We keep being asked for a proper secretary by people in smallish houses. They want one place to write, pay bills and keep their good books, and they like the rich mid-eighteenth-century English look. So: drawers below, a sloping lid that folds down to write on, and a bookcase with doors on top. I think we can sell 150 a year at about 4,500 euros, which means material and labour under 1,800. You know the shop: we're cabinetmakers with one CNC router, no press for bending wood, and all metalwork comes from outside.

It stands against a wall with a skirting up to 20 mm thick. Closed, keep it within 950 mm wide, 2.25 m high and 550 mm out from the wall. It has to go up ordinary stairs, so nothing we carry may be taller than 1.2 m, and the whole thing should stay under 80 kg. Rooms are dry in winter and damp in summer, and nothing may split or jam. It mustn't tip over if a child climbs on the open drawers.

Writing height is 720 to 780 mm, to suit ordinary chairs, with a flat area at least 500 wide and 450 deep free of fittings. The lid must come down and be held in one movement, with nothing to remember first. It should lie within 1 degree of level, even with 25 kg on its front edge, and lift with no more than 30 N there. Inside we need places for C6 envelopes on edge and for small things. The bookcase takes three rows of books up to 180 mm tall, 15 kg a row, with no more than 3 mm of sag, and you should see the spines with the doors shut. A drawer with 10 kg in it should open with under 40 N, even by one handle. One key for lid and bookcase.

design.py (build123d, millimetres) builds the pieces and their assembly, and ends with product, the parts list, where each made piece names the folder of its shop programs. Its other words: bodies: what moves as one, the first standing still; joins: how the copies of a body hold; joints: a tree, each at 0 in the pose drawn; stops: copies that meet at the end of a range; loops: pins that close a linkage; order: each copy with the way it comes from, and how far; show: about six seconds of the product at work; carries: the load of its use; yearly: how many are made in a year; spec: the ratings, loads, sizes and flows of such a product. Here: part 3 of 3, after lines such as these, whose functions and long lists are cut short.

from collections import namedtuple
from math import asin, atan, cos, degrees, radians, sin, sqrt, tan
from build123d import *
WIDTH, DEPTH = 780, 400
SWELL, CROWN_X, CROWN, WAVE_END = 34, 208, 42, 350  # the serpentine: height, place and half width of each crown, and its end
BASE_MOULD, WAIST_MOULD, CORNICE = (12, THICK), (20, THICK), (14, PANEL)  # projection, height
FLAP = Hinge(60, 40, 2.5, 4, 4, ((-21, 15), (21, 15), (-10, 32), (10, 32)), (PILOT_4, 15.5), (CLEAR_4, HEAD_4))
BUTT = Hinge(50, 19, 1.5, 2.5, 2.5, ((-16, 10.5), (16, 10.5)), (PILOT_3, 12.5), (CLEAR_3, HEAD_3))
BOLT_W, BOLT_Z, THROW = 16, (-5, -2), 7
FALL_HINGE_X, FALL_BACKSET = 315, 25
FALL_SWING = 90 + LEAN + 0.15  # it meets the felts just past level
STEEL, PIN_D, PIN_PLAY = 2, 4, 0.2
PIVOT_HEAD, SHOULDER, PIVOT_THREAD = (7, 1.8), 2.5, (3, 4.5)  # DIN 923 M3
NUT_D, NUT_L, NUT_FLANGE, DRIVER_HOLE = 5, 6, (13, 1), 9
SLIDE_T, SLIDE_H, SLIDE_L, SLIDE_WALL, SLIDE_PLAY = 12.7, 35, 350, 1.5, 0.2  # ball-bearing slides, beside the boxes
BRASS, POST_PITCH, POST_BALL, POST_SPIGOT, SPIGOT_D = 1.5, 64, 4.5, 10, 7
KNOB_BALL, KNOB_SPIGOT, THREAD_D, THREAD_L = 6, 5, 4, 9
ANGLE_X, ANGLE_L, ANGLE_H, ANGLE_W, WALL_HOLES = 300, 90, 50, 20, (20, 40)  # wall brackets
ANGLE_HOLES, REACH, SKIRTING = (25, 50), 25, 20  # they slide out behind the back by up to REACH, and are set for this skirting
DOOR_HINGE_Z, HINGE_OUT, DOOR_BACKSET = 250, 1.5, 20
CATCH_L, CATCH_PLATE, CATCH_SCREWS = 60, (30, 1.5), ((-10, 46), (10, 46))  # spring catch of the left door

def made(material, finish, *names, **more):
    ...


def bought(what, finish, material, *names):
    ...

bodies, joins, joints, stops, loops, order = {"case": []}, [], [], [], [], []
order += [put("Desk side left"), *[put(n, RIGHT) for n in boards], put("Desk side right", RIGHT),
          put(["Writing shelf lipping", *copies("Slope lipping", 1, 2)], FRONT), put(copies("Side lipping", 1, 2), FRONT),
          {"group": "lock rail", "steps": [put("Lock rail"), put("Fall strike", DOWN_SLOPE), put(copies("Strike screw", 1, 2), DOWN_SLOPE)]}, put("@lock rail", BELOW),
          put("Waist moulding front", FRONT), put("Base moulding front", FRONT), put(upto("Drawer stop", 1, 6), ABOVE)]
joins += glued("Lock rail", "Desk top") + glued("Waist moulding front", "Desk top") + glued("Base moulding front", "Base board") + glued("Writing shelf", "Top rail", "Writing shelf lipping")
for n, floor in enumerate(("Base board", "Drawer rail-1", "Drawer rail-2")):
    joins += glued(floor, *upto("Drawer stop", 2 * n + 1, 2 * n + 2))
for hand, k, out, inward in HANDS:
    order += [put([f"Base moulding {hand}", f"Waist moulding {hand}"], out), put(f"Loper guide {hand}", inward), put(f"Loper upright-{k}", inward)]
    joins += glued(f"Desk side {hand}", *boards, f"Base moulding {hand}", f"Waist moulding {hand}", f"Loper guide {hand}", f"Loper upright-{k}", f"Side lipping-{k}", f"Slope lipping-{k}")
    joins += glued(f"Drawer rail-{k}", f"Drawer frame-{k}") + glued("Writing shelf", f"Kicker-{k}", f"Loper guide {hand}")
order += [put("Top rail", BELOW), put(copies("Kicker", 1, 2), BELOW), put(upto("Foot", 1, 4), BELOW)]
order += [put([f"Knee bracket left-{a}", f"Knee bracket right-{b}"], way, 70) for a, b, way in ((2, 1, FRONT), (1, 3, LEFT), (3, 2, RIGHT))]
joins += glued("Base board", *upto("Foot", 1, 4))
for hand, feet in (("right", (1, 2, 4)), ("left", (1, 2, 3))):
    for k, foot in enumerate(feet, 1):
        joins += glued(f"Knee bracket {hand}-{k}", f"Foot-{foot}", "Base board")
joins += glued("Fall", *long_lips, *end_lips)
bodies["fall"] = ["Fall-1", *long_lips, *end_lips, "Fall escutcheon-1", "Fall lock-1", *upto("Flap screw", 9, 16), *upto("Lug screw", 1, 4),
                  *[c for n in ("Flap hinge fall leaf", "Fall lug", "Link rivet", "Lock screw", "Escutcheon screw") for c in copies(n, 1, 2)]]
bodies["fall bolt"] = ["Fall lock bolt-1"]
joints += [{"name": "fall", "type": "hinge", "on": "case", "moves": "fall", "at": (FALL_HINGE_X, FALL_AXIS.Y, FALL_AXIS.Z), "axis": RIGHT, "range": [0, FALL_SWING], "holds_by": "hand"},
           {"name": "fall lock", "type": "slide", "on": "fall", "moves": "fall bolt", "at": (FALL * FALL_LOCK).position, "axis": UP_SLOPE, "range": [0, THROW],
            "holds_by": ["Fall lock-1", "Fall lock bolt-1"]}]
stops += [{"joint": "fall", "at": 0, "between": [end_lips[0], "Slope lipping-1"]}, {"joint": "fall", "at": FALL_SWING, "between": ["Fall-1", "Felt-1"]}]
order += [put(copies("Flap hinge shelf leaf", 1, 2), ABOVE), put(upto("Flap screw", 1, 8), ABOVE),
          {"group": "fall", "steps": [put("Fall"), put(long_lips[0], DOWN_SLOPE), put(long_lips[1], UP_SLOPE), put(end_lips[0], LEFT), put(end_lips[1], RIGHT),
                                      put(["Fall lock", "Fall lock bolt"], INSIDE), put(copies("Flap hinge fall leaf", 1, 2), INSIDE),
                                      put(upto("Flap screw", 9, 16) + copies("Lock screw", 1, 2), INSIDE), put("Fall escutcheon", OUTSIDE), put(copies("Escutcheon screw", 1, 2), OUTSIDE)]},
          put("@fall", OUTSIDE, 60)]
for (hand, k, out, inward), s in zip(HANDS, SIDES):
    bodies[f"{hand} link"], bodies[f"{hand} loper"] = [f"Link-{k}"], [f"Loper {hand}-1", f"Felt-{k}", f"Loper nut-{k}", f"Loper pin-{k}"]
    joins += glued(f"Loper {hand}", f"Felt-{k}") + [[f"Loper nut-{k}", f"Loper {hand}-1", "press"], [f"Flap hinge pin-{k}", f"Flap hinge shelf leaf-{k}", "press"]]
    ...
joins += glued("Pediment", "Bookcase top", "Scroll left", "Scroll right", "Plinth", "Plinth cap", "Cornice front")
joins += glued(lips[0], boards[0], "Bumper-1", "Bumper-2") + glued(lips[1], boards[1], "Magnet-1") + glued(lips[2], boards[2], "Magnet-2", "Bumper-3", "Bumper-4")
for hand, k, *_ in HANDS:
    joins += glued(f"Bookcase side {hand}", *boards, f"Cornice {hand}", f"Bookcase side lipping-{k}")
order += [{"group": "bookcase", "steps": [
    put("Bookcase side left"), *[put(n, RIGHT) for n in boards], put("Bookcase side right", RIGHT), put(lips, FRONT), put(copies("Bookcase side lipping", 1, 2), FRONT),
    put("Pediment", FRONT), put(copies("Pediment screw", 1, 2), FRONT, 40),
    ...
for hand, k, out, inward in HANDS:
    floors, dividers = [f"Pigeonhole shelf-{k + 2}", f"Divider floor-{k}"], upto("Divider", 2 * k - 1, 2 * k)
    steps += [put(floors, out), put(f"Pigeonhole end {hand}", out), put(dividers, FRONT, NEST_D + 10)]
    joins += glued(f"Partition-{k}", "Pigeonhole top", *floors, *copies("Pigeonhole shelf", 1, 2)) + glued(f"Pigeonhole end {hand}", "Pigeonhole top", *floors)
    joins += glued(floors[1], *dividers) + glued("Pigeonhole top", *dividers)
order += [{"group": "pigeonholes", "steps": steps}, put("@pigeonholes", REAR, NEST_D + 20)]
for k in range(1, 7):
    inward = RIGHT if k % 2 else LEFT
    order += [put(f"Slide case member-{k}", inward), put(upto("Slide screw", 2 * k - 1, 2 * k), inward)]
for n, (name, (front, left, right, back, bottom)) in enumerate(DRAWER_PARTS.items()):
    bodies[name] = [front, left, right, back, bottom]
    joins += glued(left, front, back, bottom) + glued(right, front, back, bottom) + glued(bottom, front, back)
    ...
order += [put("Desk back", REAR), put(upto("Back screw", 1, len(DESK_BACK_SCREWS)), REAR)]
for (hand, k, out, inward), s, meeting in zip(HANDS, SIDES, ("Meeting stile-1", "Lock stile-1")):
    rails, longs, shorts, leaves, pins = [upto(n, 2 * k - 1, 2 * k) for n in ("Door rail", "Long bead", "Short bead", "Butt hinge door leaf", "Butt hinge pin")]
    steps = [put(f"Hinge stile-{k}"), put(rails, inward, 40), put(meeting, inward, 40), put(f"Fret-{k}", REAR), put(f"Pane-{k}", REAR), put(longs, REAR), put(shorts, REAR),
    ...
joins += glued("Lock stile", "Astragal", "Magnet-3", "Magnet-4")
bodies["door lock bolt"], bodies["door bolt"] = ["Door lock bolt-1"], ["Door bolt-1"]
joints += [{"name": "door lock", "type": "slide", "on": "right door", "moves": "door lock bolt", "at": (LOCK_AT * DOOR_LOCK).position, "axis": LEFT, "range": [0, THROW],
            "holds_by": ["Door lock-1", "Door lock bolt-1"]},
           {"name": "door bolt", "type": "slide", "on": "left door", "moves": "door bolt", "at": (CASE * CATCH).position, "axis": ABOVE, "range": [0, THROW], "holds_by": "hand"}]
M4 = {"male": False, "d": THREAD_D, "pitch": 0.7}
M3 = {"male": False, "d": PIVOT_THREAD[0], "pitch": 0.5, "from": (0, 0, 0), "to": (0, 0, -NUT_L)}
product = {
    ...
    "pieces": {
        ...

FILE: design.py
        **made("mahogany", "walnut", *[f"{n} {at}" for n in ("Base moulding", "Waist moulding", "Cornice") for at in ("front", "left", "right")],
               *[f"{n} lipping" for n in ("Side", "Slope", "Writing shelf", "Fall bottom", "Fall top", "Fall end", "Bookcase side", "Bookcase bottom", "Shelf")],
               "Foot", "Knee bracket left", "Knee bracket right", "Drawer rail", "Top rail", "Lock rail", "Loper left", "Loper right", "Loper upright",
               "Pigeonhole end left", "Pigeonhole end right", "Partition", "Pigeonhole shelf", "Divider floor", "Pigeonhole top", "Divider",
               "Pediment", "Scroll left", "Scroll right", "Plinth", "Plinth cap",
               "Hinge stile", "Meeting stile", "Lock stile", "Door rail", "Long bead", "Short bead", "Astragal"),
        **made("mahogany", "teak", "Bottom drawer front", "Middle drawer front", "Top drawer front", "Small drawer front"),
        **made("mahogany", "mahogany", "Kicker", "Drawer stop", "Deep drawer side left", "Deep drawer side right", "Drawer side left", "Drawer side right",
               "Bottom drawer back", "Middle drawer back", "Top drawer back", "Small drawer back", "Small drawer side"),
        **made("plywood", "plywood", "Base board", "Drawer frame", "Drawer bottom", "Top drawer bottom", "Small drawer bottom"),
        **made("plywood", "beech", "Fret"),
        **made("felt", "green felt", "Felt"),
        **made("steel DC01", "zinc steel", "Link", "Fall lug"),
        **made("brass C260", "brass", "Pull plate", "Bail", "Fall escutcheon", "Door escutcheon"),
        **made("brass C360", "brass", "Post", threads=[{**M4, "from": (0, 0, -POST_SPIGOT), "to": (0, 0, THREAD_L - POST_SPIGOT)}]),
        **made("brass C360", "brass", "Knob", threads=[{**M4, "from": (0, 0, -KNOB_SPIGOT), "to": (0, 0, THREAD_L - KNOB_SPIGOT)}]),
        **bought("float glass 3 mm, cut to size", "clear", "glass", "Pane"),
        **bought(f"half-mortise fall lock, {FALL_BACKSET} mm to pin", "brass", "brass", "Fall lock", "Fall lock bolt"),
        **bought(f"half-mortise cupboard lock, {DOOR_BACKSET} mm to pin", "brass", "brass", "Door lock", "Door lock bolt"),
        **bought("strike plate for the fall lock", "brass", "brass", "Fall strike"),
        **bought(f"spring catch {CATCH_L} mm with bevelled bolt, 4 N", "brass", "brass", "Door bolt case", "Door bolt"),
        **bought("ramped strike for the spring catch", "brass", "brass", "Door strike"),
        **bought(f"ball-bearing drawer slide {SLIDE_L} x {SLIDE_H} x {SLIDE_T} with release lever", "zinc steel", "steel", "Slide case member", "Slide drawer member"),
        **bought(f"slotted anti-tip bracket {ANGLE_L} x {ANGLE_H} x {ANGLE_W} x {STEEL}, packed with wall screws and plugs", "zinc steel", "steel", "Wall bracket"),
        "Loper pin": {"bought": f"shoulder screw DIN 923 M3 x {SHOULDER}", "finish": "zinc steel", "material": "steel",
                      "threads": [{**M3, "male": True, "to": (0, 0, -PIVOT_THREAD[1])}]},
        "Loper nut": {"bought": f"pronged T-nut M3 x {NUT_L}", "finish": "zinc steel", "material": "steel", "threads": [M3]},
        **bought("key for the two locks", "brass", "brass", "Key"),
        **{f"{kind} hinge {part}": {"bought": f"{kind.lower()} hinge {hinge.length} x {2 * hinge.width} x {hinge.leaf} with knock-out pin: {part}", "finish": "blackened steel", "material": "steel"}
           for kind, hinge, parts in (("Flap", FLAP, ("shelf leaf", "fall leaf", "pin")), ("Butt", BUTT, ("case leaf", "door leaf", "pin"))) for part in parts},
        **{n: {"bought": "WOOD 3x12", "finish": "brass"} for n in ("Door leaf screw", "Lug screw", "Lock screw", "Bolt screw", "Strike screw")},
        **{n: {"bought": "WOOD 3x20"} for n in ("Back screw", "Case leaf screw")},
        **{n: {"bought": "WOOD 4x35"} for n in ("Bookcase screw", "Pediment screw")},
        "Escutcheon screw": {"bought": "WOOD 2x10", "finish": "brass"}, "Post screw": {"bought": "ISO7045 M4x20"}, "Knob screw": {"bought": "ISO7045 M4x10"},
        "Slide screw": {"bought": "WOOD 3x12"}, "Link rivet": {"bought": "RIVET 4x4.5"}, "Flap screw": {"bought": "WOOD 4x15"}, "Bracket screw": {"bought": "TAPPING 4.2x16"},
        "Magnet": {"bought": "MAGNET 8x3"}, "Bumper": {"bought": "FOOT 8x1"}},
    "bodies": bodies, "joins": joins, "joints": joints, "stops": stops, "loops": loops, "order": order,
    "carries": [{"on": ["Shelf-1"], "newtons": 150}, {"on": ["Shelf-2"], "newtons": 150}, {"on": ["Writing shelf-1"], "newtons": 250}, {"on": ["Drawer bottom-1"], "newtons": 100}],

    "show": [{"move": {"fall": FALL_SWING, "right door": 110}, "seconds": 1.5},
             {"move": {"door bolt": THROW, "bail 1": 60, "bail 2": 60}, "seconds": 0.3},
             {"move": {"left door": 110, "left small drawer": 100, "bottom drawer": 240}, "seconds": 1.5},
             {"move": {"bottom drawer": 0, "left small drawer": 0, "left door": 0}, "seconds": 1.2},
             {"move": {"door bolt": 0, "bail 1": 0, "bail 2": 0}, "seconds": 0.3},
             {"move": {"fall": 0, "right door": 0}, "seconds": 1.5}],
    "spec": {"size": [WIDTH + 2 * WAIST_MOULD[0], DEPTH + SWELL + BASE_MOULD[0] + SKIRTING, 2005], "loads": [{"joint": "fall", "newtons": 250}],
             "work": [{"drive": "fall", "by": "hand", "out": "left loper", "travel": 195}]},
}
